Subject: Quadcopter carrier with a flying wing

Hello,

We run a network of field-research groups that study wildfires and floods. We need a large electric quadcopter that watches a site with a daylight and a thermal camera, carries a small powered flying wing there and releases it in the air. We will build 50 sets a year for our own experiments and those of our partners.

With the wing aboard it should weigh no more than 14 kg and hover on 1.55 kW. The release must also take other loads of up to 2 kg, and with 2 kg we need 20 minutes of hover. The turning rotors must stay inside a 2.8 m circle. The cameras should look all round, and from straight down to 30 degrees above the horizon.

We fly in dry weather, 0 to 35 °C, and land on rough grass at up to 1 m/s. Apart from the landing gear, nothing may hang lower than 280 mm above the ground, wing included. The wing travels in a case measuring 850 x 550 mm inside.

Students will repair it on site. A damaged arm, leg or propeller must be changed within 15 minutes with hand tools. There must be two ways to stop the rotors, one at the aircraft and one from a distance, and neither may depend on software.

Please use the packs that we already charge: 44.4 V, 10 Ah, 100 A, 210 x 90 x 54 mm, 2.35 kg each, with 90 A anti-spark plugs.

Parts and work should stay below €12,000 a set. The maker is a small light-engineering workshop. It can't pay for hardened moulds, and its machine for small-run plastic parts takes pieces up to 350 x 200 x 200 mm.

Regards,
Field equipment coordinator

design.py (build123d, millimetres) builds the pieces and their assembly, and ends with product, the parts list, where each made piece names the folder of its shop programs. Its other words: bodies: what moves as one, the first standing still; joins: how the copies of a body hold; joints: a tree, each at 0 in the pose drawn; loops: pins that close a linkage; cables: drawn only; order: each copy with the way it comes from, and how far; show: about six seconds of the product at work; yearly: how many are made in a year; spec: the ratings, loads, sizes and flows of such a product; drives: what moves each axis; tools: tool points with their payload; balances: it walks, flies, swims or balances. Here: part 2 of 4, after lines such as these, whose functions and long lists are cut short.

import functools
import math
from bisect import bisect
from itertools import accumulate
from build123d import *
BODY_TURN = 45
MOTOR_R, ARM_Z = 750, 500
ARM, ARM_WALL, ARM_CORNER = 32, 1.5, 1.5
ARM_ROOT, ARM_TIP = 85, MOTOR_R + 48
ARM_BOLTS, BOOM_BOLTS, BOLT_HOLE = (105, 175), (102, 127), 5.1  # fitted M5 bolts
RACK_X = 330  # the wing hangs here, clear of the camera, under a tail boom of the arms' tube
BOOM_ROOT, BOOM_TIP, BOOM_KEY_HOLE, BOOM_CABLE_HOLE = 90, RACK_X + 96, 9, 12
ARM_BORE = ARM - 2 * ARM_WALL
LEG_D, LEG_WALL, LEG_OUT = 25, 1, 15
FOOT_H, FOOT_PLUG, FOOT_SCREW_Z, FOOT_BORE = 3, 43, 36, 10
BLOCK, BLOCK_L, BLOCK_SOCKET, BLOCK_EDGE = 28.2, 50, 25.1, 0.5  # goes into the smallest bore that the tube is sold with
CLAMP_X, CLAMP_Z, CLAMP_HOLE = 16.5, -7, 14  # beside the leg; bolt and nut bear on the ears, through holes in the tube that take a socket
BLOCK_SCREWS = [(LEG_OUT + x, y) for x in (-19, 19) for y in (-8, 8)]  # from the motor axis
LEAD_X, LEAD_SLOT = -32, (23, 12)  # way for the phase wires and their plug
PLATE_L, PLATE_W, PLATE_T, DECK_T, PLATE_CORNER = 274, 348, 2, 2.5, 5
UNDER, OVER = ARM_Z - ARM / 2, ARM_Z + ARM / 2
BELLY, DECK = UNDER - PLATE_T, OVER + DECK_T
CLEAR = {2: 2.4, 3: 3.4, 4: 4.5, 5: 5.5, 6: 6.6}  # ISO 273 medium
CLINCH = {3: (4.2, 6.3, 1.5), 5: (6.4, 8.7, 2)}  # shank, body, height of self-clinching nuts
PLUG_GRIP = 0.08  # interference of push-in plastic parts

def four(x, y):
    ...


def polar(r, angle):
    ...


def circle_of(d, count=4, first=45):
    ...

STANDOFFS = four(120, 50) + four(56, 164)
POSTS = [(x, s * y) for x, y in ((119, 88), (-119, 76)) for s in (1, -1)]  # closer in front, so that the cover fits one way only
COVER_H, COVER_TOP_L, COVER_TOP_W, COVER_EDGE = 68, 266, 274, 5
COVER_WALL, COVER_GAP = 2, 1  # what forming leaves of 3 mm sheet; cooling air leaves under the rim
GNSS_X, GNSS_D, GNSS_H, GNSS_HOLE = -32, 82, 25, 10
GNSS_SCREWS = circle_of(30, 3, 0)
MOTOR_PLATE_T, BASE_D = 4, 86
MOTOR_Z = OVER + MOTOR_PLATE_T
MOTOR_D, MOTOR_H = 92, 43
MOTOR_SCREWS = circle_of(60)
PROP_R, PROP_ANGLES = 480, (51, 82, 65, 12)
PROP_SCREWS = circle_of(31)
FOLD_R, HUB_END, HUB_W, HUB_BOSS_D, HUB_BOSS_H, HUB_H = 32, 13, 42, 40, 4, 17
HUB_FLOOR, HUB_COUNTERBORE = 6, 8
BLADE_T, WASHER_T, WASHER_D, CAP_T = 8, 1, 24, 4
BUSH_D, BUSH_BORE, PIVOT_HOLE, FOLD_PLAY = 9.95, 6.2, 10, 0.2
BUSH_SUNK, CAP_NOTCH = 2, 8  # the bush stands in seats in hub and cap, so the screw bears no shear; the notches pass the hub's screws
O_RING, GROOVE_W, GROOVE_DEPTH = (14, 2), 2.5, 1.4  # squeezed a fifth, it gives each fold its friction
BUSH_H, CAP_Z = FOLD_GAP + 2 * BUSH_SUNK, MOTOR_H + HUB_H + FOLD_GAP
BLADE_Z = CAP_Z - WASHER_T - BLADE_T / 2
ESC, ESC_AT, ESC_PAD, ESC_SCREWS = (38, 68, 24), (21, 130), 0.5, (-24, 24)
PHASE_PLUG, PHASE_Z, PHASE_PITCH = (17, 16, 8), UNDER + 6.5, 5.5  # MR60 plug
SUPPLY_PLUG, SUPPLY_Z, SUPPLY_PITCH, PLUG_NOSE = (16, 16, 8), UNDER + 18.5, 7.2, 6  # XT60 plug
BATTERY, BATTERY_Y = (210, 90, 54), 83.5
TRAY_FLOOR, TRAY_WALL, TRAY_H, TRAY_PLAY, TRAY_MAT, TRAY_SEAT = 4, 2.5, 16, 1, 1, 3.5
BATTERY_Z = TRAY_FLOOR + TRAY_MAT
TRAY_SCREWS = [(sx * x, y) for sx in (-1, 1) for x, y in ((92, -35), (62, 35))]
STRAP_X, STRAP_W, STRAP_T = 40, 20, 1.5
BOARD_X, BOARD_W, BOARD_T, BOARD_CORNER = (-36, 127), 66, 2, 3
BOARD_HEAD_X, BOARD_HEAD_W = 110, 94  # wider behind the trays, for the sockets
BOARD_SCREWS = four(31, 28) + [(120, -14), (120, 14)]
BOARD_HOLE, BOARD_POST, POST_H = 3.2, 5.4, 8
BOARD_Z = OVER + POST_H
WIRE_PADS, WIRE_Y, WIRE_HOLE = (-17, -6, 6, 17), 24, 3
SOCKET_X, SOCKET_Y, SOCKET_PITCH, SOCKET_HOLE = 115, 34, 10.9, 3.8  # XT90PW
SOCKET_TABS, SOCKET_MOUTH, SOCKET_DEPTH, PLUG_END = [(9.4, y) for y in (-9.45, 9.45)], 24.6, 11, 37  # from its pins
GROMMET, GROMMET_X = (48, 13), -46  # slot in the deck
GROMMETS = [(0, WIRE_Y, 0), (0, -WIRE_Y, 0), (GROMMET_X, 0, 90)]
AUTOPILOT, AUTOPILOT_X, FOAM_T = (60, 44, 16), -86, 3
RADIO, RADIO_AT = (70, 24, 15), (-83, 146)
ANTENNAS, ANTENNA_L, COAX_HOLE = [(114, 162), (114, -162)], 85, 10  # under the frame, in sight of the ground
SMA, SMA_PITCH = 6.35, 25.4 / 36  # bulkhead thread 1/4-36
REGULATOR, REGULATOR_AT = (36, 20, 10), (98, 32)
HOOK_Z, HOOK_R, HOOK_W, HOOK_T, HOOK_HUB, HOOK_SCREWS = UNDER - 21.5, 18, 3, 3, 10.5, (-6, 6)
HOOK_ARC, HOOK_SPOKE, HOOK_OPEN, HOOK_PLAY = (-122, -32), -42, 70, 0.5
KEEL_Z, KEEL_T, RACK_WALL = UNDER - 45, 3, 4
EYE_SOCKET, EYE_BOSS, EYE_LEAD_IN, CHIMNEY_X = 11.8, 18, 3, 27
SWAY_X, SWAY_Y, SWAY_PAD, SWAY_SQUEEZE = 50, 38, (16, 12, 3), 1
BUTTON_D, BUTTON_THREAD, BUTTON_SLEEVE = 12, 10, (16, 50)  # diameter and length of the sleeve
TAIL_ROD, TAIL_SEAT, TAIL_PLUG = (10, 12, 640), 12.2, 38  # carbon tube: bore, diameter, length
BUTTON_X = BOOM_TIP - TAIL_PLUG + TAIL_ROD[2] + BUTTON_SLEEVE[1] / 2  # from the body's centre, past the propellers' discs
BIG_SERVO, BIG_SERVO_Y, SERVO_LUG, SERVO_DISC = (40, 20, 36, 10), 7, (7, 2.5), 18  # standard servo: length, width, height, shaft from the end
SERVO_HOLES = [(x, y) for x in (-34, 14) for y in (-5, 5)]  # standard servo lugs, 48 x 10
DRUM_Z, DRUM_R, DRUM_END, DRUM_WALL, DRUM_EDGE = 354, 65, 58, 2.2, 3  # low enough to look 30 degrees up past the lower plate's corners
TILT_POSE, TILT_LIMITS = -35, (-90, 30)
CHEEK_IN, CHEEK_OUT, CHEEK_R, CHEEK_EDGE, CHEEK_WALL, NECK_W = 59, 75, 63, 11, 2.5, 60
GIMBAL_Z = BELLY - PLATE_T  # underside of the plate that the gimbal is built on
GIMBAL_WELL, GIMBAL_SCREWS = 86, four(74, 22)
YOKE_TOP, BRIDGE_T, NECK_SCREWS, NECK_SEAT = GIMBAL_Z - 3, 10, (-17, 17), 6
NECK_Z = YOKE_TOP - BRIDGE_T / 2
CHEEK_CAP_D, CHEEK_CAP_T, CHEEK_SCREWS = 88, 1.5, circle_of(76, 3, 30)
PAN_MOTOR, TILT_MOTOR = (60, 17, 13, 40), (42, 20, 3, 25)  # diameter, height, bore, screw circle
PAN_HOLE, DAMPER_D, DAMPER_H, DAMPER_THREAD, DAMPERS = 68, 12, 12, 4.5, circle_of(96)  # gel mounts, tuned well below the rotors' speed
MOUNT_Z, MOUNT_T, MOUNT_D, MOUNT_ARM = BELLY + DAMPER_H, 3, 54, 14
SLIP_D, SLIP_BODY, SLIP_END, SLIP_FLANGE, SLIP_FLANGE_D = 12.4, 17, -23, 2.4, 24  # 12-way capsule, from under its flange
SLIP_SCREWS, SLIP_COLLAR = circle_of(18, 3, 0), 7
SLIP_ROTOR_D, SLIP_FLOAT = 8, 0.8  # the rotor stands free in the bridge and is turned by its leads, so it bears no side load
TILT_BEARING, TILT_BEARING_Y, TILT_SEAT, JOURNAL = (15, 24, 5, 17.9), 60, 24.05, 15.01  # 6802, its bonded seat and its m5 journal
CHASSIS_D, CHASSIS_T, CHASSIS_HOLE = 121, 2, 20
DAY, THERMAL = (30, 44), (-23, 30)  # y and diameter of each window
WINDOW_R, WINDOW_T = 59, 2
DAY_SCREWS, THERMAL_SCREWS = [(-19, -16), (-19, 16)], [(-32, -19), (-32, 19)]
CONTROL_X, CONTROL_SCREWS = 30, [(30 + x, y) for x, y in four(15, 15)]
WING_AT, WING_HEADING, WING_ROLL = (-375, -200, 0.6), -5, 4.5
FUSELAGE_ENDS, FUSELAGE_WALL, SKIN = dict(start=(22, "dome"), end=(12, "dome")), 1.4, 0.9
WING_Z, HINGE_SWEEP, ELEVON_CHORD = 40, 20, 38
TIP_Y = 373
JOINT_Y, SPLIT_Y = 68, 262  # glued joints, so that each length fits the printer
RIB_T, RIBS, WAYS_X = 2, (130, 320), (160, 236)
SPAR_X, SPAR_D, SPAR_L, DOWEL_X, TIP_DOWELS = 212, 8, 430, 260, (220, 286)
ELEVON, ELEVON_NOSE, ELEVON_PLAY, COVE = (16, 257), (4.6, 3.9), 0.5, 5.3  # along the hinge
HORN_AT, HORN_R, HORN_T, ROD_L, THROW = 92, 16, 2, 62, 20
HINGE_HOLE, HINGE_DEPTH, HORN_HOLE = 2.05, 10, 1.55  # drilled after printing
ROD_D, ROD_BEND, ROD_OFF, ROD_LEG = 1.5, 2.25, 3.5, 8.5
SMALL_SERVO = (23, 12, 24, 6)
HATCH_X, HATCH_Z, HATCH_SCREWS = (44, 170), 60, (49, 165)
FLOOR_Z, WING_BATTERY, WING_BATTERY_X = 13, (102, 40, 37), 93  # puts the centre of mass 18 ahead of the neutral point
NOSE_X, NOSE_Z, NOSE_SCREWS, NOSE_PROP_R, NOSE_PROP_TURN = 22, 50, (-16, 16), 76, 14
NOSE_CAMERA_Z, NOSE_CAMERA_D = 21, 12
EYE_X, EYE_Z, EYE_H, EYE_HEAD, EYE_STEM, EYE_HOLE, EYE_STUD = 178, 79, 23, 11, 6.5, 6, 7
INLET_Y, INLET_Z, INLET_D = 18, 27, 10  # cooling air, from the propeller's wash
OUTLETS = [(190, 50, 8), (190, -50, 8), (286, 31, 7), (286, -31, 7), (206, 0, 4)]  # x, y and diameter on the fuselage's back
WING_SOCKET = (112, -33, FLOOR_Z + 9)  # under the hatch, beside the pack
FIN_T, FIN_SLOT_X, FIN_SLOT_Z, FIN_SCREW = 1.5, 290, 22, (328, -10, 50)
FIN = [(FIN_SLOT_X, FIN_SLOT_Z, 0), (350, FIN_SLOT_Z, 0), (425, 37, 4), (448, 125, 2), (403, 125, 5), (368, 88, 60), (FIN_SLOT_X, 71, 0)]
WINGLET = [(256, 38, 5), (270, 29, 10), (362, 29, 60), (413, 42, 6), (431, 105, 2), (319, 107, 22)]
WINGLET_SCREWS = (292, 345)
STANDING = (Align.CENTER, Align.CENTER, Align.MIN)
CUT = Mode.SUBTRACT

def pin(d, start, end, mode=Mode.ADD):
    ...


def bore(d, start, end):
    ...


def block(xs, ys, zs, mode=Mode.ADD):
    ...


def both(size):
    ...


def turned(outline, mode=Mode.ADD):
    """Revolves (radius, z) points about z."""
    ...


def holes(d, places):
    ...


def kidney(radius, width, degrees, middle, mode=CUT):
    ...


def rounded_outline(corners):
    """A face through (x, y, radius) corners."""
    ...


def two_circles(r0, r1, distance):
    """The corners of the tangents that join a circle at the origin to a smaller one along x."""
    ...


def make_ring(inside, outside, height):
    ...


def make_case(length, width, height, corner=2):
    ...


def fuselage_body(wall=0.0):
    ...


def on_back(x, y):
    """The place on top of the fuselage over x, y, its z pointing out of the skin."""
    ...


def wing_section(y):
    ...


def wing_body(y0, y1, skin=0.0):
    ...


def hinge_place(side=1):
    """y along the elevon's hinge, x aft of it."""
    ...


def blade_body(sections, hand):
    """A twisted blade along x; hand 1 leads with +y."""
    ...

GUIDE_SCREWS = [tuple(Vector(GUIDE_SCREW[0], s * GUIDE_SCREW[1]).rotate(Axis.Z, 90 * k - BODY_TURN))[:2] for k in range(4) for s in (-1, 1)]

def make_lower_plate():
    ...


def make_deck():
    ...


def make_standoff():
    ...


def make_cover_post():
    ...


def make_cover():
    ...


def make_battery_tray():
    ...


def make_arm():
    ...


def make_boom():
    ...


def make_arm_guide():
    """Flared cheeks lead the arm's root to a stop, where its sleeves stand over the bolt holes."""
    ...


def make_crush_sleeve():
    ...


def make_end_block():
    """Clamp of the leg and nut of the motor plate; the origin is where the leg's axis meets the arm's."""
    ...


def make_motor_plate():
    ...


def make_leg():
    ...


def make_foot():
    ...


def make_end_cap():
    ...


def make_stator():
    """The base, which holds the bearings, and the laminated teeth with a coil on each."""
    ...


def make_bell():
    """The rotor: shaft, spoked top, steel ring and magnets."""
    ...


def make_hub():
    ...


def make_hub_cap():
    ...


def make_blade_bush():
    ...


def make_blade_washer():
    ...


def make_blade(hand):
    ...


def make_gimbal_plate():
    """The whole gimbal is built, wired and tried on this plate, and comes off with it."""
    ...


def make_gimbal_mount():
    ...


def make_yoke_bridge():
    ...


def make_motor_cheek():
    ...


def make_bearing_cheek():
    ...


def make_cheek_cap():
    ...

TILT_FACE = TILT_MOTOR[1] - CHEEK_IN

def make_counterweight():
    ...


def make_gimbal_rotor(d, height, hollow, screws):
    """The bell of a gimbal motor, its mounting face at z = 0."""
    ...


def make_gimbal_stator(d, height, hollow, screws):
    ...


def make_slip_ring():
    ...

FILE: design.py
def make_slip_ring_collar():
    with BuildPart() as p:
        with BuildSketch():
            Circle(SLIP_FLANGE_D / 2)
            holes(PAN_MOTOR[2], [(0, 0)])
            holes(CLEAR[2], SLIP_SCREWS)
        extrude(amount=SLIP_COLLAR)
    return p.part


def make_slip_ring_rotor():
    with BuildPart() as p:
        pin(SLIP_ROTOR_D, (0, 0, SLIP_END), (0, 0, -3))
    return p.part


def make_damper():
    with BuildPart() as p:
        turned([(0, 0), (DAMPER_D / 2, 0), (DAMPER_D / 2, 2), (DAMPER_D / 2 - 1, DAMPER_H / 2), (DAMPER_D / 2, DAMPER_H - 2), (DAMPER_D / 2, DAMPER_H), (0, DAMPER_H)])
        bore(3, (0, 0, 0), (0, 0, DAMPER_THREAD))
        bore(3, (0, 0, DAMPER_H - DAMPER_THREAD), (0, 0, DAMPER_H))
    return p.part


def make_day_camera():
    y = DAY[0]
    with BuildPart() as p:
        block((-28, -10), (CHASSIS_T / 2, y + 20), both(40))
        pin(36, (-28, y, 0), (-52, y, 0))
        bore(28, (-50, y, 0), (-52, y, 0))
        for x, z in DAY_SCREWS:
            bore(3, (x, 0, z), (x, 7, z))
    return p.part


def make_thermal_camera():
    y, foot = THERMAL[0], -CHASSIS_T / 2
    with BuildPart() as p:
        block((-34, -14), (y - 12, foot), both(22))
        block((-36, -28), (foot - 2, foot), both(46))
        pin(22, (-34, y, 0), (-52, y, 0))
        bore(17, (-50, y, 0), (-52, y, 0))
        for x, z in THERMAL_SCREWS:
            bore(CLEAR[3], (x, foot - 2, z), (x, foot, z))
    return p.part


def make_window(d):
    with BuildPart() as p:
        pin(d, (0, 0, 0), (0, 0, WINDOW_T))
    return p.part


def make_gimbal_controller():
    with BuildPart() as p:
        with BuildSketch():
            with Locations((CONTROL_X, 0)):
                RectangleRounded(38, 38, 3)
            holes(3.2, CONTROL_SCREWS)
        extrude(amount=1.6)
        block((CONTROL_X - 17, CONTROL_X + 17), both(20), (1.6, 7))
    return p.part


# ---------------------------------------------------------------- release
# The wing's eye goes up into the bracket's socket, four pads press on its back, and the hook runs through the eye.
# The hook is concentric with its shaft, so the load can't open it, and the socket strips the eye off it as it turns
def make_release_hook():
    with BuildPart() as p:
        with BuildSketch() as s:
            Circle(HOOK_HUB)
            with Locations(polar(HOOK_R / 2, HOOK_SPOKE)):
                Rectangle(HOOK_R, 2 * HOOK_W, rotation=HOOK_SPOKE)
            kidney(HOOK_R, HOOK_W, HOOK_ARC[1] - HOOK_ARC[0], sum(HOOK_ARC) / 2, Mode.ADD)
            fillet(s.vertices().sort_by_distance((*polar(HOOK_R - HOOK_W / 2, HOOK_SPOKE - 10), 0))[0], 1.5)
            holes(CLEAR[2], [(x, 0) for x in HOOK_SCREWS])
        extrude(amount=HOOK_T)
    return p.part


def sway_seat(x, y):
    """The face of a sway pad, pressed into the back of the wing where that hangs."""
    return IN_RACK * on_back(EYE_X + x, y) * Pos(0, 0, -SWAY_SQUEEZE)


def make_sway_pad():
    return make_case(*SWAY_PAD)


def make_release_bracket():
    (length, width, _, shaft), (pad_l, pad_w, pad_t) = BIG_SERVO, SWAY_PAD
    lugs, mouth, slot = BIG_SERVO_Y + SERVO_LUG[0], KEEL_Z - EYE_LEAD_IN, HOOK_T / 2 + HOOK_PLAY
    with BuildPart() as p:
        for x in (-SWAY_X, SWAY_X):  # two saddles
            inner, outer = ((sway_seat(x, SWAY_Y) * Pos(0, y, pad_t + RACK_WALL / 2)).position for y in both(pad_w - 2))
            with BuildSketch(Plane.YZ.offset(x)):
                half = [(20, KEEL_Z), (inner.Y, inner.Z), (outer.Y, outer.Z), (ARM / 2, UNDER)]
                Polygon(*half, *((-y, z) for y, z in half[::-1]), align=None)
            extrude(amount=RACK_WALL / 2, both=True)
            with Locations(*(sway_seat(x, y) * Pos(0, 0, pad_t) for y in (-SWAY_Y, SWAY_Y))):
                Box(pad_l, pad_w, RACK_WALL, align=STANDING)
            pin(12, (x, 0, UNDER - 13), (x, 0, UNDER))
            bore(5, (x, 0, UNDER - 10), (x, 0, UNDER))
        block((-SWAY_X, SWAY_X), (-EYE_BOSS / 2 - 1, lugs), (KEEL_Z, KEEL_Z + KEEL_T))
        block((-SWAY_X, SWAY_X), (lugs - KEEL_T, lugs), (KEEL_Z, UNDER))
        block((shaft - length - 9, shaft + 9), (lugs - 8, lugs), (HOOK_Z - width / 2 - 3, HOOK_Z + width / 2 + 3))
        block((shaft - length - 0.3, shaft + 0.3), (0, lugs), (HOOK_Z - width / 2 - 0.3, HOOK_Z + width / 2 + 0.3), CUT)
        for x, z in SERVO_HOLES:
            bore(2.3, (x, 0, HOOK_Z + z), (x, lugs, HOOK_Z + z))
        pin(EYE_BOSS, (0, 0, mouth), (0, 0, DOCK_Z + EYE_Z + EYE_H))
        bore(EYE_SOCKET, (0, 0, mouth), (0, 0, HOOK_Z - width / 2 - 1))
        with Locations((0, 0, mouth)):
            Cone(EYE_BOSS / 2 - 1, EYE_SOCKET / 2, EYE_LEAD_IN, align=STANDING, mode=CUT)
        bore(2 * (HOOK_R + HOOK_PLAY) + HOOK_W, (0, -slot, HOOK_Z), (0, slot, HOOK_Z))
        block((CHIMNEY_X - 8, CHIMNEY_X + 8), (-8, lugs), (UNDER - RACK_WALL, UNDER))  # a pilot in the boom, which lines the cables' hole
        pin(BOOM_CABLE_HOLE - 0.4, (CHIMNEY_X, 0, UNDER), (CHIMNEY_X, 0, UNDER + 3))
        bore(BOOM_CABLE_HOLE - 3, (CHIMNEY_X, 0, UNDER - RACK_WALL), (CHIMNEY_X, 0, UNDER + 3))
        bore(10, (CHIMNEY_X, 0, HOOK_Z), (CHIMNEY_X, lugs, HOOK_Z))
    return p.part


def make_servo(length, width, height, shaft, lugs=()):
    """The case; its shaft leaves along +z at the origin."""
    with BuildPart() as p:
        block((shaft - length, shaft), both(width), (-height, 0))
        bore(width / 3 + 0.1, (0, 0, -4), (0, 0, 0))
        if lugs:
            block((shaft - length - 7.5, shaft + 7.5), both(width - 1), (-sum(SERVO_LUG), -SERVO_LUG[0]))
        for x, y in lugs:
            bore(3.4, (x, y, -sum(SERVO_LUG)), (x, y, 0))
    return p.part


def make_servo_disc():
    face = BIG_SERVO_Y - HOOK_T / 2
    with BuildPart() as p:
        pin(BIG_SERVO[1] / 3, (0, 0, -4), (0, 0, face))
        pin(SERVO_DISC, (0, 0, face - 4), (0, 0, face))
        for x in HOOK_SCREWS:
            bore(2, (x, 0, face - 4), (x, 0, face))
    return p.part


# ---------------------------------------------------------------- electrics
def make_power_board():
    with BuildPart() as p:
        with BuildSketch():
            half = [(BOARD_X[1], BOARD_HEAD_W / 2), (BOARD_HEAD_X, BOARD_HEAD_W / 2), (BOARD_HEAD_X, BOARD_W / 2), (BOARD_X[0], BOARD_W / 2)]
            add(rounded_outline([(x, s * y, BOARD_CORNER) for s in (1, -1) for x, y in half[::s]]))
            holes(BOARD_HOLE, BOARD_SCREWS)
            holes(WIRE_HOLE, [(x, s * WIRE_Y) for x in WIRE_PADS for s in (-1, 1)])
            holes(SOCKET_HOLE, [(SOCKET_X, s * SOCKET_Y + y) for s in (-1, 1) for y in both(SOCKET_PITCH)])
            with Locations(*[(SOCKET_X + x, s * SOCKET_Y + y) for s in (-1, 1) for x, y in SOCKET_TABS]):
                SlotOverall(1.4, 0.6, mode=CUT)
        extrude(amount=BOARD_T)
    return p.part


def make_battery_socket():
    with BuildPart() as p:
        block((-3.5, SOCKET_MOUTH), both(21), (0, 11))
        block((SOCKET_MOUTH - SOCKET_DEPTH, SOCKET_MOUTH), both(19), (1.5, 9.5), CUT)
        for x, y in SOCKET_TABS:
            block((x - 0.4, x + 0.4), (y - 0.2, y + 0.2), (-BOARD_T - 1, 0))
        for y in both(SOCKET_PITCH):
            pin(SOCKET_HOLE - 0.3, (0, y, -BOARD_T - 1), (0, y, 0))
    return p.part


def make_battery_plug():
    with BuildPart() as p:
        block((SOCKET_MOUTH - SOCKET_DEPTH, SOCKET_MOUTH), both(19 + PLUG_GRIP), (1.5, 9.5))
        block((SOCKET_MOUTH, PLUG_END), both(21), (0, 11))
    return p.part


def make_speed_controller():
    """Potted in a finned aluminium case; its supply and phase sockets face -y."""
    width, length, height = ESC
    with BuildPart() as p:
        block(both(width), both(length), (0, height))
        fillet(p.edges().filter_by(Axis.Z), 2)
        for k in range(-3, 4):
            block((5 * k - 1.5, 5 * k + 1.5), (8 - length / 2, length / 2), (height - 6, height), CUT)
        for plug, z in ((PHASE_PLUG, PHASE_Z), (SUPPLY_PLUG, SUPPLY_Z)):
            with Locations((0, PLUG_NOSE / 2 - length / 2, z - UNDER - ESC_PAD)):
                Box(plug[0] - 3, PLUG_NOSE, plug[2] - 2, mode=CUT)
        for y in ESC_SCREWS:
            bore(3, (0, y, 0), (0, y, 5))
    return p.part


def make_plug(width, length, height):
    """Its nose points to +y."""
    with BuildPart() as p:
        block(both(width), (-length, 0), both(height))
        block(both(width - 3), (0, PLUG_NOSE), both(height - 2 + PLUG_GRIP))
    return p.part


def make_wing_socket():
    width, length, height = SUPPLY_PLUG
    with BuildPart() as p:
        block(both(width), both(height), (0, length))
        block(both(width - 3), both(height - 2), (length - PLUG_NOSE, length), CUT)
    return p.part


def make_thermal_pad():
    with BuildPart() as p:
        with BuildSketch():
            RectangleRounded(*ESC[:2], 2)
            holes(4, [(0, y) for y in ESC_SCREWS])
        extrude(amount=ESC_PAD)
    return p.part


def make_battery_mat():
    return make_case(BATTERY[0] - 4, BATTERY[1] - 4, TRAY_MAT)


def make_foam_pad():
    return make_case(*AUTOPILOT[:2], FOAM_T)


def make_autopilot():
    length, width, height = AUTOPILOT
    with BuildPart() as p:
        add(make_case(length, width, height, 4))
        chamfer(p.faces().sort_by(Axis.Z)[-1].edges(), 1.5)
        for s in (-1, 1):
            for y in (-12, 0, 12):  # sockets
                block((s * (length / 2 - 1), s * length / 2), (y - 5, y + 5), (5, 10), CUT)
    return p.part


def make_radio():
    length, width, height = RADIO
    with BuildPart() as p:
        add(make_case(length, width, height))
        for k in range(-2, 3):
            block((12 - length / 2, length / 2 - 5), (4 * k - 1, 4 * k + 1), (height - 2, height), CUT)
    return p.part


def make_antenna():
    """A sleeve dipole that hangs from its bulkhead socket."""
    with BuildPart() as p:
        turned([(0, -ANTENNA_L), (2.5, -ANTENNA_L), (3.5, 1.5 - ANTENNA_L), (4, -22), (5, -18), (5, 0), (SMA / 2, 0), (SMA / 2, 7), (2, 7), (2, 14), (0, 14)])
    return p.part


def make_gnss_antenna():
    r = GNSS_D / 2
    with BuildPart() as p:
        turned([(0, 0), (22, 0), (22, 7), (r - 2, 9), (r, 11), (r - 2, 14), (r - 14, GNSS_H - 1), (r - 20, GNSS_H), (0, GNSS_H)])
        for x, y in GNSS_SCREWS:
            bore(3, (x, y, 0), (x, y, 6))
    return p.part


def make_strap(width, height, across=STRAP_W):
    with BuildPart() as p:
        with BuildSketch(Plane.YZ):
            RectangleRounded(width + 2 * STRAP_T, height + 2 * STRAP_T, STRAP_T)
            Rectangle(width, height, mode=CUT)
        extrude(amount=across / 2, both=True)
    return p.part


def make_grommet(length, width, sheet, lip, wall):
    with BuildPart() as p:
        for z, height, more in ((-1.5, 1.5, 2 * lip), (0, sheet, 0), (sheet, 1.5, 2 * lip)):
            with BuildSketch(Plane.XY.offset(z)):
                SlotOverall(length + more, width + more)
                SlotOverall(length - 2 * wall, width - 2 * wall, mode=CUT)
            extrude(amount=height)
    return p.part


def make_coax_grommet():
    r = COAX_HOLE / 2
    with BuildPart() as p:
        turned([(r - 2, -1.5), (r + 1.5, -1.5), (r + 1.5, 0), (r, 0), (r, DECK_T), (r + 1.5, DECK_T), (r + 1.5, DECK_T + 1.5), (r - 2, DECK_T + 1.5)])
    return p.part


def make_tail_plug():
    """Closes the boom and holds the tail rod; glued to both."""
    with BuildPart() as p:
        with BuildSketch():
            RectangleRounded(ARM, ARM, ARM_CORNER)
        extrude(amount=2)
        pin(TAIL_ROD[1] + 6, (0, 0, -TAIL_PLUG), (0, 0, 0))
        for z in (-TAIL_PLUG, -8):
            block(both(BLOCK), both(BLOCK), (z, z + 8))
        bore(TAIL_SEAT, (0, 0, -TAIL_PLUG), (0, 0, 2))
    return p.part


def make_button_sleeve():
    """The stop button screws into one end, and the tail rod is glued into the other."""
    d, length = BUTTON_SLEEVE
    with BuildPart() as p:
        pin(d, (0, 0, 0), (0, 0, length))
        bore(BUTTON_D, (0, 0, 0), (0, 0, BUTTON_THREAD))
        bore(TAIL_SEAT, (0, 0, BUTTON_THREAD), (0, 0, length))
    return p.part


def make_stop_button():
    with BuildPart() as p:
        turned([(0, -3.5), (4, -3.5), (4, -1.5), (7, -1.5), (7, 0), (BUTTON_D / 2, 0), (BUTTON_D / 2, 10), (5, 10), (5, 17), (0, 17)])
    return p.part


# ---------------------------------------------------------------- flying wing
def hatch_room(play=0.0):
    return Solid.make_box(HATCH_X[1] - HATCH_X[0] - 2 * play, 200, 60, Plane((HATCH_X[0] + play, -100, HATCH_Z)))


def make_fuselage():
    root, (length, width, _) = JOINT_Y, WING_BATTERY
    stop, strap = WING_BATTERY_X - length / 2, width / 2 + 2.5
    with BuildPart() as room:  # the inside, less all that stands in it
        add(fuselage_body(FUSELAGE_WALL))
        add(wing_body(RIB_T - root, root - RIB_T, SKIN))
        block((stop - 2, SPAR_X), both(76), (FLOOR_Z - 1.5, FLOOR_Z), CUT)
        for x in (70, 140, 205):
            block((x, x + 1.5), both(40), (-5, FLOOR_Z), CUT)
        block((stop - 2, stop), both(width), (FLOOR_Z, FLOOR_Z + 6), CUT)
        block((WING_BATTERY_X - 10.5, WING_BATTERY_X + 10.5), both(2 * strap + 3), (-5, FLOOR_Z), CUT)
        with Locations(WING_SOCKET):
            block(both(SUPPLY_PLUG[0] + 3.4), both(SUPPLY_PLUG[2] + 3.4), (FLOOR_Z - WING_SOCKET[2], 7), CUT)
        bore(8, (FIN_SCREW[0], -30, FIN_SCREW[2]), (FIN_SCREW[0], 30, FIN_SCREW[2]))
        for x in HATCH_SCREWS:
            block((x - 5.5, x + 5.5), both(130), (HATCH_Z - 8, HATCH_Z), CUT)
        block((0, NOSE_X + 9), both(80), (0, 90), CUT)
        bore(12, (EYE_X, 0, HATCH_Z + 4), (EYE_X, 0, 95))
        block((HATCH_X[1] - 2, EYE_X), both(3), (HATCH_Z - 8, 95), CUT)
        block((FIN_SLOT_X - 2, 345), both(FIN_T + 4), (0, 95), CUT)
        bore(SPAR_D + 3, (SPAR_X, -root, WING_Z), (SPAR_X, root, WING_Z))
        for s in (-1, 1):
            bore(7, (DOWEL_X, s * (root - 10), WING_Z), (DOWEL_X, s * root, WING_Z))
    with BuildPart() as p:
        add(fuselage_body())
        add(wing_body(-root, root))
        with BuildSketch(Plane.YZ.offset(NOSE_X)):  # seat of the motor
            with Locations((0, NOSE_Z)):
                Ellipse(21, 12)
        extrude(amount=20)
        add(room.part, mode=CUT)
        pin(10, (EYE_X, 0, EYE_Z - 8), (EYE_X, 0, EYE_Z))
        bore(5, (EYE_X, 0, EYE_Z - 9), (EYE_X, 0, EYE_Z + 5))
        add(hatch_room(), mode=CUT)
        block((0, NOSE_X), both(60), (NOSE_Z - 14, 90), CUT)
        for y in NOSE_SCREWS:
            bore(1.7, (NOSE_X, y, NOSE_Z), (NOSE_X + 8, y, NOSE_Z))
        bore(8, (NOSE_X, 0, NOSE_Z - 6), (NOSE_X + 12, 0, NOSE_Z - 6))
        bore(NOSE_CAMERA_D + 0.3, (0, 0, NOSE_CAMERA_Z), (NOSE_X + 6, 0, NOSE_CAMERA_Z))
        bore(6, (NOSE_X, 0, NOSE_CAMERA_Z), (NOSE_X + 12, 0, NOSE_CAMERA_Z))
        for x in HATCH_SCREWS:
            bore(4, (x, 0, HATCH_Z - 8), (x, 0, HATCH_Z))
        block((FIN_SLOT_X, 345), both(FIN_T + 0.3), (FIN_SLOT_Z, 95), CUT)
        bore(SPAR_D + 0.3, (SPAR_X, -root, WING_Z), (SPAR_X, root, WING_Z))
        for s in (-1, 1):
            bore(4.2, (DOWEL_X, s * (root - 8.5), WING_Z), (DOWEL_X, s * root, WING_Z))
            for x in WAYS_X:
                bore(9, (x, s * (root - 4), WING_Z), (x, s * root, WING_Z))
            bore(INLET_D, (0, s * INLET_Y, INLET_Z), (NOSE_X + 12, s * INLET_Y, INLET_Z))
        with BuildSketch(Plane.YZ.offset(WING_BATTERY_X)):  # a trough turns the strap up into the other slot
            add(rounded_outline([(-strap, FLOOR_Z, 0), (-strap, FLOOR_Z - 8, 5), (strap, FLOOR_Z - 8, 5), (strap, FLOOR_Z, 0)]))
            with Locations((0, FLOOR_Z)):
                Rectangle(width, 3, mode=CUT)
        extrude(amount=9, both=True, mode=CUT)
        with Locations(WING_SOCKET):
            block(both(SUPPLY_PLUG[0] + 0.4), both(SUPPLY_PLUG[2] + 0.4), (0, 7), CUT)
        x, seat, z = FIN_SCREW
        for d, start, end in ((6, -30, seat), (3.2, seat, 0), (2.3, 0, 30)):
            bore(d, (x, start, z), (x, end, z))
        for x, y, d in OUTLETS:
            with Locations(on_back(x, y)):
                Cylinder(d / 2, 7, mode=CUT)
        with BuildSketch(Plane.XY.offset(HATCH_Z)):  # outlet of the cooling air
            with Locations((252, 0)):
                SlotOverall(20, 6)
        extrude(amount=20, mode=CUT)
    return p.part


def make_hatch():
    with BuildPart() as room:
        add(fuselage_body(FUSELAGE_WALL))
        for x, end in zip(HATCH_SCREWS, HATCH_X):
            bore(9, (x, 0, HATCH_Z - 1), (x, 0, 95))
            block((end - 1.6, end + 1.6), both(130), (HATCH_Z - 1, 95), CUT)
    with BuildPart() as p:
        add(fuselage_body())
        add(hatch_room(0.3), mode=Mode.INTERSECT)
        add(room.part, mode=CUT)
        for x in HATCH_SCREWS:
            bore(CLEAR[3], (x, 0, HATCH_Z), (x, 0, 95))
            bore(6.2, (x, 0, HATCH_Z + 3), (x, 0, 95))
    return p.part


SERVO_FACE = HORN_AT - HORN_T / 2 - 1.5


def panel_room(y0, y1, rib, bosses):
    """The inside of a length of wing, less its ribs and the bosses (d, x, from y, to y)"""
    with BuildPart() as room:
        add(wing_body(y0 + RIB_T, y1 - RIB_T, SKIN))
        block((0, 450), (rib, rib + 1.2), (0, 80), CUT)
        for d, x, start, end in bosses:
            bore(d, (x, start, WING_Z), (x, end, WING_Z))
        with Locations(hinge_place()):
            block((-COVE - 1.4, 60), (ELEVON[0] - 10, ELEVON[1] + 30), both(40), CUT)
    return room.part


def elevon_cove():
    with Locations(hinge_place()):
        block((-COVE, 60), ELEVON, both(40), CUT)
    bore(2.1, *((hinge_place() * Pos(0, y, 0)).position for y in (ELEVON[0] - 8.5, ELEVON[1] + 12)))


@functools.cache
def make_right_wing():
    (length, width, height, shaft), rib = SMALL_SERVO, RIBS[0]
    bay = ((-ROD_L - shaft - 0.2, -ROD_L - shaft + length + 0.2), (SERVO_FACE - height - 0.2, HORN_AT + 3))
    inside = panel_room(JOINT_Y, SPLIT_Y, rib, [(SPAR_D + 3, SPAR_X, JOINT_Y, SPAR_L / 2 + 3), (7, DOWEL_X, JOINT_Y, JOINT_Y + 10), *((7, x, SPLIT_Y - 10, SPLIT_Y) for x in TIP_DOWELS)])
    with BuildPart() as room:
        add(inside)
        block((SPAR_X - 0.6, SPAR_X + 0.6), (rib + 25, SPAR_L / 2), (0, 80), CUT)
        with Locations(hinge_place()):
            block(*((a - 2.6, b + 2.6) for a, b in bay), both(40), CUT)
    with BuildPart() as p:
        add(wing_body(JOINT_Y, SPLIT_Y))
        add(room.part, mode=CUT)
        elevon_cove()
        with Locations(hinge_place()):
            block(*bay, (-20, width / 2), CUT)
            block((-ROD_L - 7.5, -ROD_L + 7.5), (HORN_AT - 2, HORN_AT + 2), (0, 20), CUT)
            block((-ROD_L + 2, -ROD_L + 8), (bay[1][0] - 4, bay[1][0]), (-3, 3), CUT)
        bore(SPAR_D + 0.3, (SPAR_X, JOINT_Y, WING_Z), (SPAR_X, SPAR_L / 2 + 1, WING_Z))
        bore(4.2, (DOWEL_X, JOINT_Y, WING_Z), (DOWEL_X, JOINT_Y + 8.5, WING_Z))
        for x in TIP_DOWELS:
            bore(4.2, (x, SPLIT_Y - 8.5, WING_Z), (x, SPLIT_Y, WING_Z))
        for x, y in [(x, y) for x in WAYS_X for y in (JOINT_Y, rib)] + [(sum(TIP_DOWELS) / 2, SPLIT_Y - RIB_T)]:  # ways for the cable and the powder
            bore(9, (x, y - 1, WING_Z), (x, y + RIB_T + 1, WING_Z))
    return p.part


@functools.cache
def make_right_wing_tip():
    inside = panel_room(SPLIT_Y, TIP_Y, RIBS[1], [*((7, x, SPLIT_Y, SPLIT_Y + 10) for x in TIP_DOWELS), *((6, x, TIP_Y - 11, TIP_Y) for x in WINGLET_SCREWS)])
    with BuildPart() as p:
        add(wing_body(SPLIT_Y, TIP_Y))
        add(inside, mode=CUT)
        elevon_cove()
        for x in TIP_DOWELS:
            bore(4.2, (x, SPLIT_Y, WING_Z), (x, SPLIT_Y + 8.5, WING_Z))
        for y in (SPLIT_Y, RIBS[1], TIP_Y - RIB_T):  # ways out for the powder
            x = wing_section(y)[1] + 60
            bore(7, (x, y - 1, WING_Z), (x, y + RIB_T + 1, WING_Z))
        for x in WINGLET_SCREWS:
            bore(1.7, (x, TIP_Y - 9, WING_Z), (x, TIP_Y, WING_Z))
    return p.part


def other_hand(part):
    with BuildPart() as p:
        add(part)
        mirror(about=Plane.XZ, mode=Mode.REPLACE)
    return p.part


def make_left_wing():
    return other_hand(make_right_wing())


def make_left_wing_tip():
    return other_hand(make_right_wing_tip())


ELEVON_ENDS = (ELEVON[0] + ELEVON_PLAY, ELEVON[1] - ELEVON_PLAY)


def elevon_body(ends, skin=0.0):
    chord, edge = polar(ELEVON_CHORD, HINGE_SWEEP)[0] - 9 * skin, 0.5 if skin else 0.6
    with BuildPart() as p:
        for y, r in zip((ends[0] + 2 * skin, ends[1] - 2 * skin), (nose - skin for nose in ELEVON_NOSE)):
            with BuildSketch(Plane.XZ.offset(-y)):
                with BuildLine():
                    ThreePointArc((0, r), (-r, 0), (0, -r))
                    Polyline((0, -r), (chord, -edge), (chord, edge), (0, r))
                make_face()
        loft(ruled=True)
    return p.part


@functools.cache
def make_right_elevon():
    ends = ELEVON_ENDS
    outside, inside = elevon_body(ends), elevon_body(ends, SKIN)
    with BuildPart() as room:
        add(inside)
        for ys in ((0, ends[0] + 12), (ends[1] - 12, ends[1])):
            block((-6, 2.6), ys, both(12), CUT)
        block((-6, 40), (HORN_AT - 1.5, HORN_AT + 1.5), both(12), CUT)
    with BuildPart() as p:
        add(outside)
        add(room.part, mode=CUT)
        bore(4, (5.5, ends[0], 0), (5.5, ends[1], 0))  # way out for the powder
        with BuildSketch(Plane.XZ.offset(-HORN_AT)):
            Polygon((-2.5, 1), (18, 1), (2.4, HORN_R + 0.6), (-2.5, HORN_R), align=None)
            with Locations((0, HORN_R)):
                Circle(2.8)
            holes(HORN_HOLE, [(0, HORN_R)])
        extrude(amount=HORN_T / 2, both=True)
        for y, way in zip(ends, (1, -1)):
            bore(HINGE_HOLE, (0, y, 0), (0, y + HINGE_DEPTH * way, 0))
    return p.part


def make_left_elevon():
    return other_hand(make_right_elevon())


def make_servo_arm():
    """Output shaft and arm; the shaft points to -y and the arm up."""
    with BuildPart() as p:
        with BuildSketch(Plane.XZ):
            Circle(3.2)
            with Locations((0, HORN_R)):
                Circle(2.2)
            Polygon(*two_circles(3.2, 2.2, HORN_R), align=None, rotation=90)
            holes(HORN_HOLE, [(0, HORN_R)])
        extrude(amount=HORN_T / 2, both=True)
        pin(SMALL_SERVO[1] / 3, (0, 0, 0), (0, SERVO_FACE - HORN_AT - 4, 0))
    return p.part


def make_pushrod():
    a, b = both(ROD_L)
    with BuildPart() as p:
        with BuildLine():
            FilletPolyline((a, ROD_OFF - ROD_LEG), (a, ROD_OFF), (b, ROD_OFF), (b, ROD_OFF - ROD_LEG), radius=ROD_BEND)
        with BuildSketch(Plane((a, ROD_OFF - ROD_LEG, 0), z_dir=(0, 1, 0))):
            Circle(ROD_D / 2)
        sweep()
    return p.part


def make_winglet():
    with BuildPart() as p:
        with BuildSketch():
            add(rounded_outline(WINGLET))
            holes(CLEAR[2], [(x, WING_Z) for x in WINGLET_SCREWS])
        extrude(amount=FIN_T)
    return p.part


def make_fin():
    with BuildPart() as p:
        with BuildSketch():
            add(rounded_outline(FIN))
            holes(3.2, [FIN_SCREW[::2]])
        extrude(amount=FIN_T)
    return p.part


EYE_RELIEF = 1.5
EYE = [(1.6, -EYE_STUD), (2, 0.4 - EYE_STUD), (2, -EYE_RELIEF), (1.5, -EYE_RELIEF), (1.5, 0), (EYE_STEM / 2, 0), (EYE_STEM / 2, EYE_H - 12),
       (EYE_HEAD / 2, EYE_H - 10), (EYE_HEAD / 2, EYE_H - 1.5), (EYE_HEAD / 2 - 1.5, EYE_H)]
EYE_HOLE_Z = EYE_H - 5.5
DOCK_Z = HOOK_Z - HOOK_R - EYE_HOLE_Z - EYE_Z
IN_RACK = Pos(-EYE_X, 0, DOCK_Z)


def make_hanging_eye():
    with BuildPart() as p:
        turned([(0, -EYE_STUD), *EYE, (0, EYE_H)])
        bore(EYE_HOLE, (-EYE_HEAD, 0, EYE_HOLE_Z), (EYE_HEAD, 0, EYE_HOLE_Z))
    return p.part


def make_nose_stator():
    """Mounting bar and stator of the wing's motor; +z is forward."""
    with BuildPart() as p:
        with BuildSketch():
            SlotCenterToCenter(NOSE_SCREWS[1] - NOSE_SCREWS[0], 8)
            Circle(12)
            holes(CLEAR[2], [(x, 0) for x in NOSE_SCREWS])
        extrude(amount=2)
        pin(20.9, (0, 0, 2), (0, 0, 16))
    return p.part


def make_nose_bell():
    with BuildPart() as p:
        turned([(10.5, 3), (12.5, 3), (12.5, 15), (9, 20), (4.5, 21), (4.5, 24), (2.5, 24), (2.5, 36), (0, 36), (0, 16), (10.5, 16)])
    return p.part


def make_nose_propeller():
    vane = blade_body([(4, 6, 30, 3, 0, 0), (14, 10, 42, 2.4, 0, 0), (28, 16, 32, 1.8, 0, 0), (44, 17, 22, 1.4, 0, 0), (60, 13, 16, 1.1, 0, 0), (NOSE_PROP_R, 5, 12, 0.6, 0, -1)], 1)
    with BuildPart() as p:
        pin(12, (0, 0, -3.5), (0, 0, 3.5))
        with PolarLocations(0, 2):
            add(vane)
        bore(5.05, (0, 0, -4), (0, 0, 4))
    return p.part


def make_spinner():
    with BuildPart() as p:
        turned([(2.5, 0), (5, 0), (5, 3), (4, 6), (1.5, 8.5), (0, 9), (0, 6), (2.5, 6)])
    return p.part


def make_nose_camera():
    with BuildPart() as p:
        turned([(0, 0), (NOSE_CAMERA_D / 2, 0), (NOSE_CAMERA_D / 2, 14), (5, 15.5), (3.5, 15.5), (3.5, 15), (0, 15)])
    return p.part


# ---------------------------------------------------------------- standard parts
def shank(d, length):
    return [(0, -length), (0.38 * d, -length), (d / 2, 0.12 * d - length)]


def hex_socket(across, top, depth):
    with BuildSketch(Plane.XY.offset(top)) as s:
        RegularPolygon(across / 2, 6, major_radius=False)
    extrude(s.sketch, amount=-depth, mode=CUT)


def make_button_screw(d, length):
    head, height, key = {3: (5.7, 1.65, 2), 4: (7.6, 2.2, 2.5), 5: (9.5, 2.75, 3), 6: (10.5, 3.3, 4)}[d]
    with BuildPart() as p:
        turned([*shank(d, length), (d / 2, 0), (head / 2, 0), (head / 2, 0.15 * height), (0.42 * head, 0.55 * height), (0.25 * head, height), (0, height)])
        hex_socket(key, height, 0.6 * height)
    return p.part


def make_cap_screw(d, length):
    head, key = {2: (3.8, 1.5), 3: (5.5, 2.5), 4: (7, 3), 5: (8.5, 4)}[d]
    with BuildPart() as p:
        turned([*shank(d, length), (d / 2, 0), (head / 2, 0), (head / 2, 0.9 * d), (head / 2 - 0.1 * d, d), (0, d)])
        hex_socket(key, d, 0.55 * d)
    return p.part


def make_countersunk_screw(d, length):
    with BuildPart() as p:
        turned([*shank(d, length), (d / 2, -0.62 * d), (1.12 * d, 0), (0, 0)])
        hex_socket(d / 2 + 0.5, 0, 0.44 * d)
    return p.part


def make_tapping_screw(d, length):
    with BuildPart() as p:
        turned([(0, -length), (0.1 * d, -length), (d / 2, 0.8 * d - length), (d / 2, 0), (0.95 * d, 0), (0.95 * d, 0.48 * d), (0.62 * d, 0.83 * d), (0, 0.83 * d)])
        for xs, ys in ((both(d), both(0.22 * d)), (both(0.22 * d), both(d))):
            block(xs, ys, (0.35 * d, d), CUT)
    return p.part


def make_nut(d, across, height, collar=0.0):
    with BuildPart() as p:
        with BuildSketch():
            RegularPolygon(across / 2, 6, major_radius=False)
        extrude(amount=height)
        if collar:
            pin(across - 0.5, (0, 0, height), (0, 0, height + collar))
        bore(d, (0, 0, 0), (0, 0, height + collar))
    return p.part


def make_clinch_nut(d):
    neck, outside, height = CLINCH[d]
    with BuildPart() as p:
        turned([(d / 2, -0.9), (neck / 2, -0.9), (neck / 2, 0), (outside / 2, 0), (outside / 2, height), (d / 2, height)])
    return p.part


def make_board_post():
    with BuildPart() as p:
        turned([(1.5, 0), (BOARD_POST / 2 + 0.02, 0), (BOARD_POST / 2 + 0.02, DECK_T), (BOARD_POST / 2, DECK_T), (BOARD_POST / 2, POST_H), (1.5, POST_H)])
    return p.part


def make_insert(d, length):
    with BuildPart() as p:
        turned([(d / 2, -length), (d / 2 + 0.5, -length), (d / 2 + 0.5, 0), (d / 2, 0)])
    return p.part


def make_o_ring(inside, cord):
    with BuildPart() as p:
        Torus((inside + cord) / 2, cord / 2)
    return p.part


def make_dowel(d, length):
    with BuildPart() as p:
        pin(d, (0, 0, 0), (0, 0, length))
        chamfer(p.edges().filter_by(GeomType.CIRCLE), d / 10)
    return p.part


def make_bearing(inside, outside, width, shoulder):
    """Inner ring, and outer ring with its shields."""
    r, lip = outside / 2, outside / 2 - (shoulder - inside) / 2
    with BuildPart() as outer:
        turned([(r, 0), (r, width), (lip, width), (lip, width - 0.3), (shoulder / 2 + 0.05, width - 0.3), (shoulder / 2 + 0.05, 0.3), (lip, 0.3), (lip, 0)])
    return make_ring(inside, shoulder, width), outer.part


# ---------------------------------------------------------------- places
def facing(origin, way, x_dir=None):
    return Location(Plane(origin, x_dir=x_dir, z_dir=way))


def spot(place, x=0, y=0, z=0):
    return [round(v, 3) for v in (place * Pos(x, y, z)).position]


def way_of(place, x, y, z):
    return [round(v, 6) for v in (place * Pos(x, y, z)).position - place.position]


FLIP, AROUND = Rot(180, 0, 0), Rot(0, 0, 180)
BODY = Rot(0, 0, BODY_TURN)
ARMS = [Rot(0, 0, 90 * k) * Pos(0, 0, ARM_Z) for k in range(4)]
LEGS = [Rot(0, 0, 90 * k) * Pos(MOTOR_R + LEG_OUT, 0, 0) for k in range(4)]
MOTORS = [Rot(0, 0, 90 * k) * Pos(MOTOR_R, 0, MOTOR_Z) for k in range(4)]

ROTORS = [Pos(m.position) * Rot(0, 0, a) for m, a in zip(MOTORS, PROP_ANGLES)]
PIVOTS = [r * Rot(0, 0, a) * Pos(FOLD_R, 0, 0) for r in ROTORS for a in (0, 180)]
SIDES = [BODY, BODY * AROUND]
# The speed controllers, in the order of the arms that they feed.
ESCS = [side * Pos(s * ESC_AT[0], ESC_AT[1], UNDER + ESC_PAD) for side, s in ((SIDES[1], -1), (SIDES[0], 1), (SIDES[0], -1), (SIDES[1], 1))]
TRAYS = [side * Pos(0, BATTERY_Y, DECK) for side in SIDES]
SOCKETS = [BODY * Pos(SOCKET_X, s * SOCKET_Y, BOARD_Z + BOARD_T) for s in (1, -1)]
ROOF = BODY * Pos(0, 0, DECK + COVER_H)
BOOM = BODY * Pos(0, 0, ARM_Z)
BOLTS = [a * Pos(r, 0, -ARM_Z) for a in ARMS for r in ARM_BOLTS] + [BODY * Pos(x, 0, 0) for x in BOOM_BOLTS]
RACK = BODY * Pos(RACK_X, 0, 0)
RELEASE = RACK * facing((0, BIG_SERVO_Y, HOOK_Z), (0, -1, 0), (1, 0, 0))
TAIL = BOOM * facing((BOOM_TIP, 0, 0), (1, 0, 0), (0, 1, 0))
BUTTON = BOOM * facing((BUTTON_X, 0, 0), (-1, 0, 0), (0, 1, 0))
MOUNT = BODY * Pos(0, 0, MOUNT_Z + MOUNT_T)
SLIP = MOUNT * Pos(0, 0, SLIP_COLLAR)
PAN = BODY * Pos(0, 0, YOKE_TOP)
CHEEKS = [BODY * facing((0, s * CHEEK_IN, DRUM_Z), (0, s, 0), (-s, 0, 0)) for s in (-1, 1)]
DRUM = BODY * Pos(0, 0, DRUM_Z) * Rot(0, TILT_POSE, 0)
across_drum = lambda y, s=1, on=DRUM: on * facing((0, y, 0), (0, s, 0), (1, 0, 0))
YOKE = BODY * Pos(0, 0, DRUM_Z)
WING = Pos(WING_AT) * Rot(0, 0, WING_HEADING) * Rot(WING_ROLL, 0, 0)
HINGES = [(WING * hinge_place(s), s) for s in (1, -1)]
LINKAGES = [h * Pos(-ROD_L / 2, s * HORN_AT, 0) * Rot(0, 0, 90 - 90 * s) for h, s in HINGES]  # +y is outboard
NOSE = WING * facing((NOSE_X, 0, NOSE_Z), (-1, 0, 0), (0, 1, 0))
WING_BOXES = {"autopilot": ((36, 30, 12), (185, 0)), "controller": ((32, 8, 20), (79, 29)), "receiver": ((28, 15, 6), (136, -29))}

if __name__ == "__main__":
    lower_plate, deck, standoff, cover_post, cover, battery_tray = make_lower_plate(), make_deck(), make_standoff(), make_cover_post(), make_cover(), make_battery_tray()
    arm, arm_guide, end_block, motor_plate, leg, foot, end_cap = make_arm(), make_arm_guide(), make_end_block(), make_motor_plate(), make_leg(), make_foot(), make_end_cap()
    stator, bell, crush_sleeve, friction_ring, (tilt_inner, tilt_outer) = make_stator(), make_bell(), make_crush_sleeve(), make_o_ring(*O_RING), make_bearing(*TILT_BEARING)
    hub, hub_cap, blade_bush, blade_washer, cw_blade, ccw_blade = make_hub(), make_hub_cap(), make_blade_bush(), make_blade_washer(), make_blade(-1), make_blade(1)
    speed_controller, phase_plug, supply_plug, thermal_pad, damper = make_speed_controller(), make_plug(*PHASE_PLUG), make_plug(*SUPPLY_PLUG), make_thermal_pad(), make_damper()
    grommet, lead_grommet, coax_grommet = make_grommet(*GROMMET, DECK_T, 1.5, 2), make_grommet(*LEAD_SLOT, ARM_WALL + MOTOR_PLATE_T, 1.3, 1.2), make_coax_grommet()
    antenna, antenna_nut, sway_pad, counterweight = make_antenna(), make_nut(SMA, 8, 2), make_sway_pad(), make_counterweight()
    battery, battery_mat, battery_socket, battery_plug = make_case(*BATTERY, 3), make_battery_mat(), make_battery_socket(), make_battery_plug()
    strap_height = BATTERY_Z + BATTERY[2] - STRAP_T - 0.3
    strap, cheek_cap, winglet, pushrod, servo_arm = make_strap(BATTERY[1], strap_height), make_cheek_cap(), make_winglet(), make_pushrod(), make_servo_arm()
    wing_servo, keeper, hinge_pin, wing_dowel = make_servo(*SMALL_SERVO), make_ring(ROD_D - 0.2, 4, 3), make_dowel(2, 16), make_dowel(4, 16)
    m2x6, m2x12, m3x8, m3x10, m3x12, m4x12, arm_bolt = (make_cap_screw(*size) for size in ((2, 6), (2, 12), (3, 8), (3, 10), (3, 12), (4, 12), (5, 40)))
    m3x6, m4x10, m5x40, m6x25 = (make_button_screw(*size) for size in ((3, 6), (4, 10), (5, 40), (6, 25)))
    flat_m3x8, flat_m4x16 = make_countersunk_screw(3, 8), make_countersunk_screw(4, 16)
    tap_6, tap_9, thick_9, thick_13, thick_19 = (make_tapping_screw(*size) for size in ((2.2, 6.5), (2.2, 9.5), (2.9, 9.5), (2.9, 13), (2.9, 19)))
    lock_nut, arm_washer, arm_nut, tray_nut = make_nut(5, 8, 4.7, 1.5), make_ring(5.3, 10, 1), make_clinch_nut(5), make_clinch_nut(3)
    board_post, chassis_post, insert, big_insert = make_board_post(), make_ring(3, CLINCH[3][0], POST_H), make_insert(3, 6), make_insert(4, 8)
    assembly = Compound(children=[
        BODY * Pos(0, 0, BELLY) * lower_plate,  # Lower plate-1
        BODY * Pos(0, 0, OVER) * deck,  # Deck-1
        *[BODY * Pos(x, y, UNDER) * standoff for x, y in STANDOFFS],  # Standoff
        *[BODY * Pos(x, y, z) * turn * m4x10 for z, turn in ((BELLY, FLIP), (DECK, Pos())) for x, y in STANDOFFS],  # Standoff screw
        *[BODY * Pos(x, y, DECK) * cover_post for x, y in POSTS],  # Cover post
        *[BODY * Pos(x, y, OVER) * FLIP * m4x10 for x, y in POSTS],  # Post screw
        BODY * Pos(0, 0, DECK) * cover,  # Cover-1
        *[ROOF * Pos(x, y, 0) * m4x10 for x, y in POSTS],  # Cover screw
        ROOF * Pos(GNSS_X, 0, 0) * make_gnss_antenna(),  # GNSS antenna-1
        *[ROOF * Pos(GNSS_X + x, y, -COVER_WALL) * FLIP * m3x6 for x, y in GNSS_SCREWS],  # Antenna screw
        *[BODY * Pos(x, y, OVER) * Rot(0, 0, turn) * grommet for x, y, turn in GROMMETS],  # Grommet
        *[a * arm for a in ARMS],  # Arm
        BOOM * make_boom(),  # Boom-1
        *[a * Pos(0, 0, -ARM / 2) * arm_guide for a in ARMS],  # Arm guide
        *[BODY * Pos(x, y, BELLY) * FLIP * thick_9 for x, y in GUIDE_SCREWS],  # Guide screw
        *[b * Pos(0, 0, UNDER) * crush_sleeve for b in BOLTS],  # Crush sleeve
        *[b * Pos(0, 0, BELLY) * FLIP * arm_washer for b in BOLTS],  # Arm washer
        *[b * Pos(0, 0, BELLY - 1) * FLIP * arm_bolt for b in BOLTS],  # Arm bolt
        *[b * Pos(0, 0, DECK) * arm_nut for b in BOLTS],  # Arm nut
        *[a * Pos(MOTOR_R + LEG_OUT, 0, 0) * end_block for a in ARMS],  # End block
        *[a * facing((ARM_TIP, 0, 0), (1, 0, 0), (0, 1, 0)) * end_cap for a in ARMS],  # End cap
        *[m * Pos(0, 0, -MOTOR_PLATE_T) * motor_plate for m in MOTORS],  # Motor plate
        *[m * Pos(x, y, 0) * flat_m4x16 for m in MOTORS for x, y in BLOCK_SCREWS],  # Plate screw
        *[a * Pos(MOTOR_R + LEAD_X, 0, ARM_BORE / 2) * Rot(0, 0, 90) * lead_grommet for a in ARMS],  # Lead grommet
        *[place * leg for place in LEGS],  # Leg
        *[place * foot for place in LEGS],  # Foot
        *[place * facing((0, LEG_D / 2, FOOT_SCREW_Z), (0, 1, 0)) * thick_9 for place in LEGS],  # Foot screw
        *[place * facing((CLAMP_X, -BLOCK / 2, ARM_Z + CLAMP_Z), (0, -1, 0)) * m5x40 for place in LEGS],  # Leg bolt
        *[place * facing((CLAMP_X, BLOCK / 2, ARM_Z + CLAMP_Z), (0, 1, 0)) * lock_nut for place in LEGS],  # Leg nut
        *[m * Pos(x, y, -MOTOR_PLATE_T) * FLIP * m4x10 for m in MOTORS for x, y in MOTOR_SCREWS],  # Motor screw
        *[m * stator for m in MOTORS],  # Stator
        *[r * bell for r in ROTORS],  # Bell
        *[r * Pos(0, 0, MOTOR_H) * hub for r in ROTORS],  # Hub
        *[r * Pos(x, y, MOTOR_H + HUB_FLOOR) * m4x12 for r in ROTORS for x, y in PROP_SCREWS],  # Hub screw
        *[p * Pos(0, 0, MOTOR_H + HUB_H - GROOVE_DEPTH + O_RING[1] / 2) * friction_ring for p in PIVOTS],  # Friction ring
        *[p * Pos(0, 0, MOTOR_H + HUB_H - BUSH_SUNK) * blade_bush for p in PIVOTS],  # Blade bush
        *[p * Pos(0, 0, z) * blade_washer for p in PIVOTS for z in (MOTOR_H + HUB_H + FOLD_PLAY, CAP_Z - WASHER_T)],  # Blade washer
        *[p * Pos(0, 0, BLADE_Z) * cw_blade for p in PIVOTS[0:2] + PIVOTS[4:6]],  # Clockwise blade
        *[p * Pos(0, 0, BLADE_Z) * ccw_blade for p in PIVOTS[2:4] + PIVOTS[6:8]],  # Anticlockwise blade
        *[r * Pos(0, 0, CAP_Z) * hub_cap for r in ROTORS],  # Hub cap
        *[p * Pos(0, 0, CAP_Z + CAP_T) * m6x25 for p in PIVOTS],  # Blade screw
        *[e * Pos(0, 0, -ESC_PAD) * thermal_pad for e in ESCS],  # Thermal pad
        *[e * speed_controller for e in ESCS],  # Speed controller
        *[e * Pos(0, y, -ESC_PAD - PLATE_T) * FLIP * m3x6 for e in ESCS for y in ESC_SCREWS],  # Controller screw
        *[e * Pos(0, -ESC[1] / 2, PHASE_Z - UNDER - ESC_PAD) * phase_plug for e in ESCS],  # Phase plug
        *[e * Pos(0, -ESC[1] / 2, SUPPLY_Z - UNDER - ESC_PAD) * supply_plug for e in ESCS],  # Supply plug
        *[t * battery_tray for t in TRAYS],  # Battery tray
        *[t * Pos(x, y, TRAY_SEAT) * flat_m3x8 for t in TRAYS for x, y in TRAY_SCREWS],  # Tray screw
        *[t * Pos(x, y, -DECK_T) * FLIP * tray_nut for t in TRAYS for x, y in TRAY_SCREWS],  # Tray nut
        *[t * Pos(0, 0, TRAY_FLOOR) * battery_mat for t in TRAYS],  # Battery mat
        *[t * Pos(0, 0, BATTERY_Z) * battery for t in TRAYS],  # Battery
        *[t * Pos(x, 0, BATTERY_Z + BATTERY[2] - strap_height / 2) * strap for t in TRAYS for x in (-STRAP_X, STRAP_X)],  # Battery strap
        *[BODY * Pos(x, y, OVER) * board_post for x, y in BOARD_SCREWS],  # Board post
        BODY * Pos(0, 0, BOARD_Z) * make_power_board(),  # Power board-1
        *[BODY * Pos(x, y, BOARD_Z + BOARD_T) * m3x6 for x, y in BOARD_SCREWS],  # Board screw
        *[s * battery_socket for s in SOCKETS],  # Battery socket
        *[s * battery_plug for s in SOCKETS],  # Battery plug
        BODY * Pos(AUTOPILOT_X, 0, DECK) * make_foam_pad(),  # Foam pad-1
        BODY * Pos(AUTOPILOT_X, 0, DECK + FOAM_T) * make_autopilot(),  # Flight controller-1
        BODY * Pos(*RADIO_AT, DECK) * make_radio(),  # Radio-1
        *[BODY * Pos(x, y, BELLY) * antenna for x, y in ANTENNAS],  # Antenna
        *[BODY * Pos(x, y, UNDER) * antenna_nut for x, y in ANTENNAS],  # Antenna nut
        *[BODY * Pos(x, y, OVER) * coax_grommet for x, y in ANTENNAS],  # Coax grommet
        BODY * Pos(*REGULATOR_AT, UNDER) * make_case(*REGULATOR),  # Servo regulator-1
        TAIL * make_tail_plug(),  # Tail plug-1
        TAIL * Pos(0, 0, -TAIL_PLUG) * make_ring(*TAIL_ROD),  # Tail rod-1
        BUTTON * make_button_sleeve(),  # Button sleeve-1
        BUTTON * make_stop_button(),  # Stop button-1
        RACK * make_release_bracket(),  # Release bracket-1
        *[RACK * Pos(x, 0, UNDER) * big_insert for x in (-SWAY_X, SWAY_X)],  # Bracket insert
        *[RACK * Pos(x, 0, UNDER + ARM_WALL) * m4x10 for x in (-SWAY_X, SWAY_X)],  # Bracket screw
        *[RACK * sway_seat(x, y) * sway_pad for x, y in four(SWAY_X, SWAY_Y)],  # Sway pad
        RELEASE * make_servo(*BIG_SERVO, SERVO_HOLES),  # Release servo-1
        *[RELEASE * Pos(x, y, -sum(SERVO_LUG)) * FLIP * thick_9 for x, y in SERVO_HOLES],  # Servo screw
        RELEASE * make_servo_disc(),  # Servo disc-1
        RELEASE * Pos(0, 0, BIG_SERVO_Y - HOOK_T / 2) * make_release_hook(),  # Release hook-1
        *[RELEASE * Pos(x, 0, BIG_SERVO_Y + HOOK_T / 2) * m2x6 for x in HOOK_SCREWS],  # Hook screw
        BODY * Pos(0, 0, GIMBAL_Z) * make_gimbal_plate(),  # Gimbal plate-1
        *[BODY * Pos(x, y, UNDER) * tray_nut for x, y in GIMBAL_SCREWS],  # Gimbal nut
        *[BODY * Pos(x, y, GIMBAL_Z) * FLIP * m3x6 for x, y in GIMBAL_SCREWS],  # Gimbal screw
        *[BODY * Pos(x, y, BELLY) * damper for x, y in DAMPERS],  # Damper
        *[BODY * Pos(x, y, z) * turn * m3x6 for z, turn in ((GIMBAL_Z, FLIP), (MOUNT_Z + MOUNT_T, Pos())) for x, y in DAMPERS],  # Damper screw
        BODY * Pos(0, 0, MOUNT_Z) * make_gimbal_mount(),  # Gimbal mount-1
        PAN * make_gimbal_stator(*PAN_MOTOR),  # Pan stator-1
        PAN * make_gimbal_rotor(*PAN_MOTOR),  # Pan rotor-1
        *[MOUNT * Pos(x, y, 0) * m3x6 for x, y in circle_of(PAN_MOTOR[3])],  # Pan screw
        MOUNT * make_slip_ring_collar(),  # Slip ring collar-1
        SLIP * make_slip_ring(),  # Slip ring-1
        SLIP * make_slip_ring_rotor(),  # Slip ring rotor-1
        *[SLIP * Pos(x, y, SLIP_FLANGE) * m2x12 for x, y in SLIP_SCREWS],  # Slip ring screw
        BODY * make_yoke_bridge(),  # Yoke bridge-1
        *[PAN * Pos(x, y, -6.5) * FLIP * m3x10 for x, y in circle_of(PAN_MOTOR[3])],  # Bridge screw
        *[c * Pos(x, NECK_Z - DRUM_Z, 0) * insert for c in CHEEKS for x in NECK_SCREWS],  # Bridge insert
        CHEEKS[0] * make_motor_cheek(),  # Motor cheek-1
        CHEEKS[1] * make_bearing_cheek(),  # Bearing cheek-1
        *[c * Pos(x, NECK_Z - DRUM_Z, NECK_SEAT) * m3x12 for c in CHEEKS for x in NECK_SCREWS],  # Cheek screw
        *[c * Pos(0, 0, CHEEK_OUT - CHEEK_IN - CHEEK_CAP_T) * cheek_cap for c in CHEEKS],  # Cheek cap
        *[c * Pos(x, y, CHEEK_OUT - CHEEK_IN) * tap_6 for c in CHEEKS for x, y in CHEEK_SCREWS],  # Cap screw
        across_drum(-CHEEK_IN, 1, YOKE) * make_gimbal_rotor(*TILT_MOTOR),  # Tilt rotor-1
        *[CHEEKS[0] * Pos(x, y, CHEEK_WALL) * m3x6 for x, y in circle_of(TILT_MOTOR[3])],  # Tilt rotor screw
        across_drum(-CHEEK_IN) * make_gimbal_stator(*TILT_MOTOR),  # Tilt stator-1
        *[across_drum(TILT_FACE + 2.5) * Pos(x, y, 0) * m3x6 for x, y in circle_of(TILT_MOTOR[3])],  # Tilt stator screw
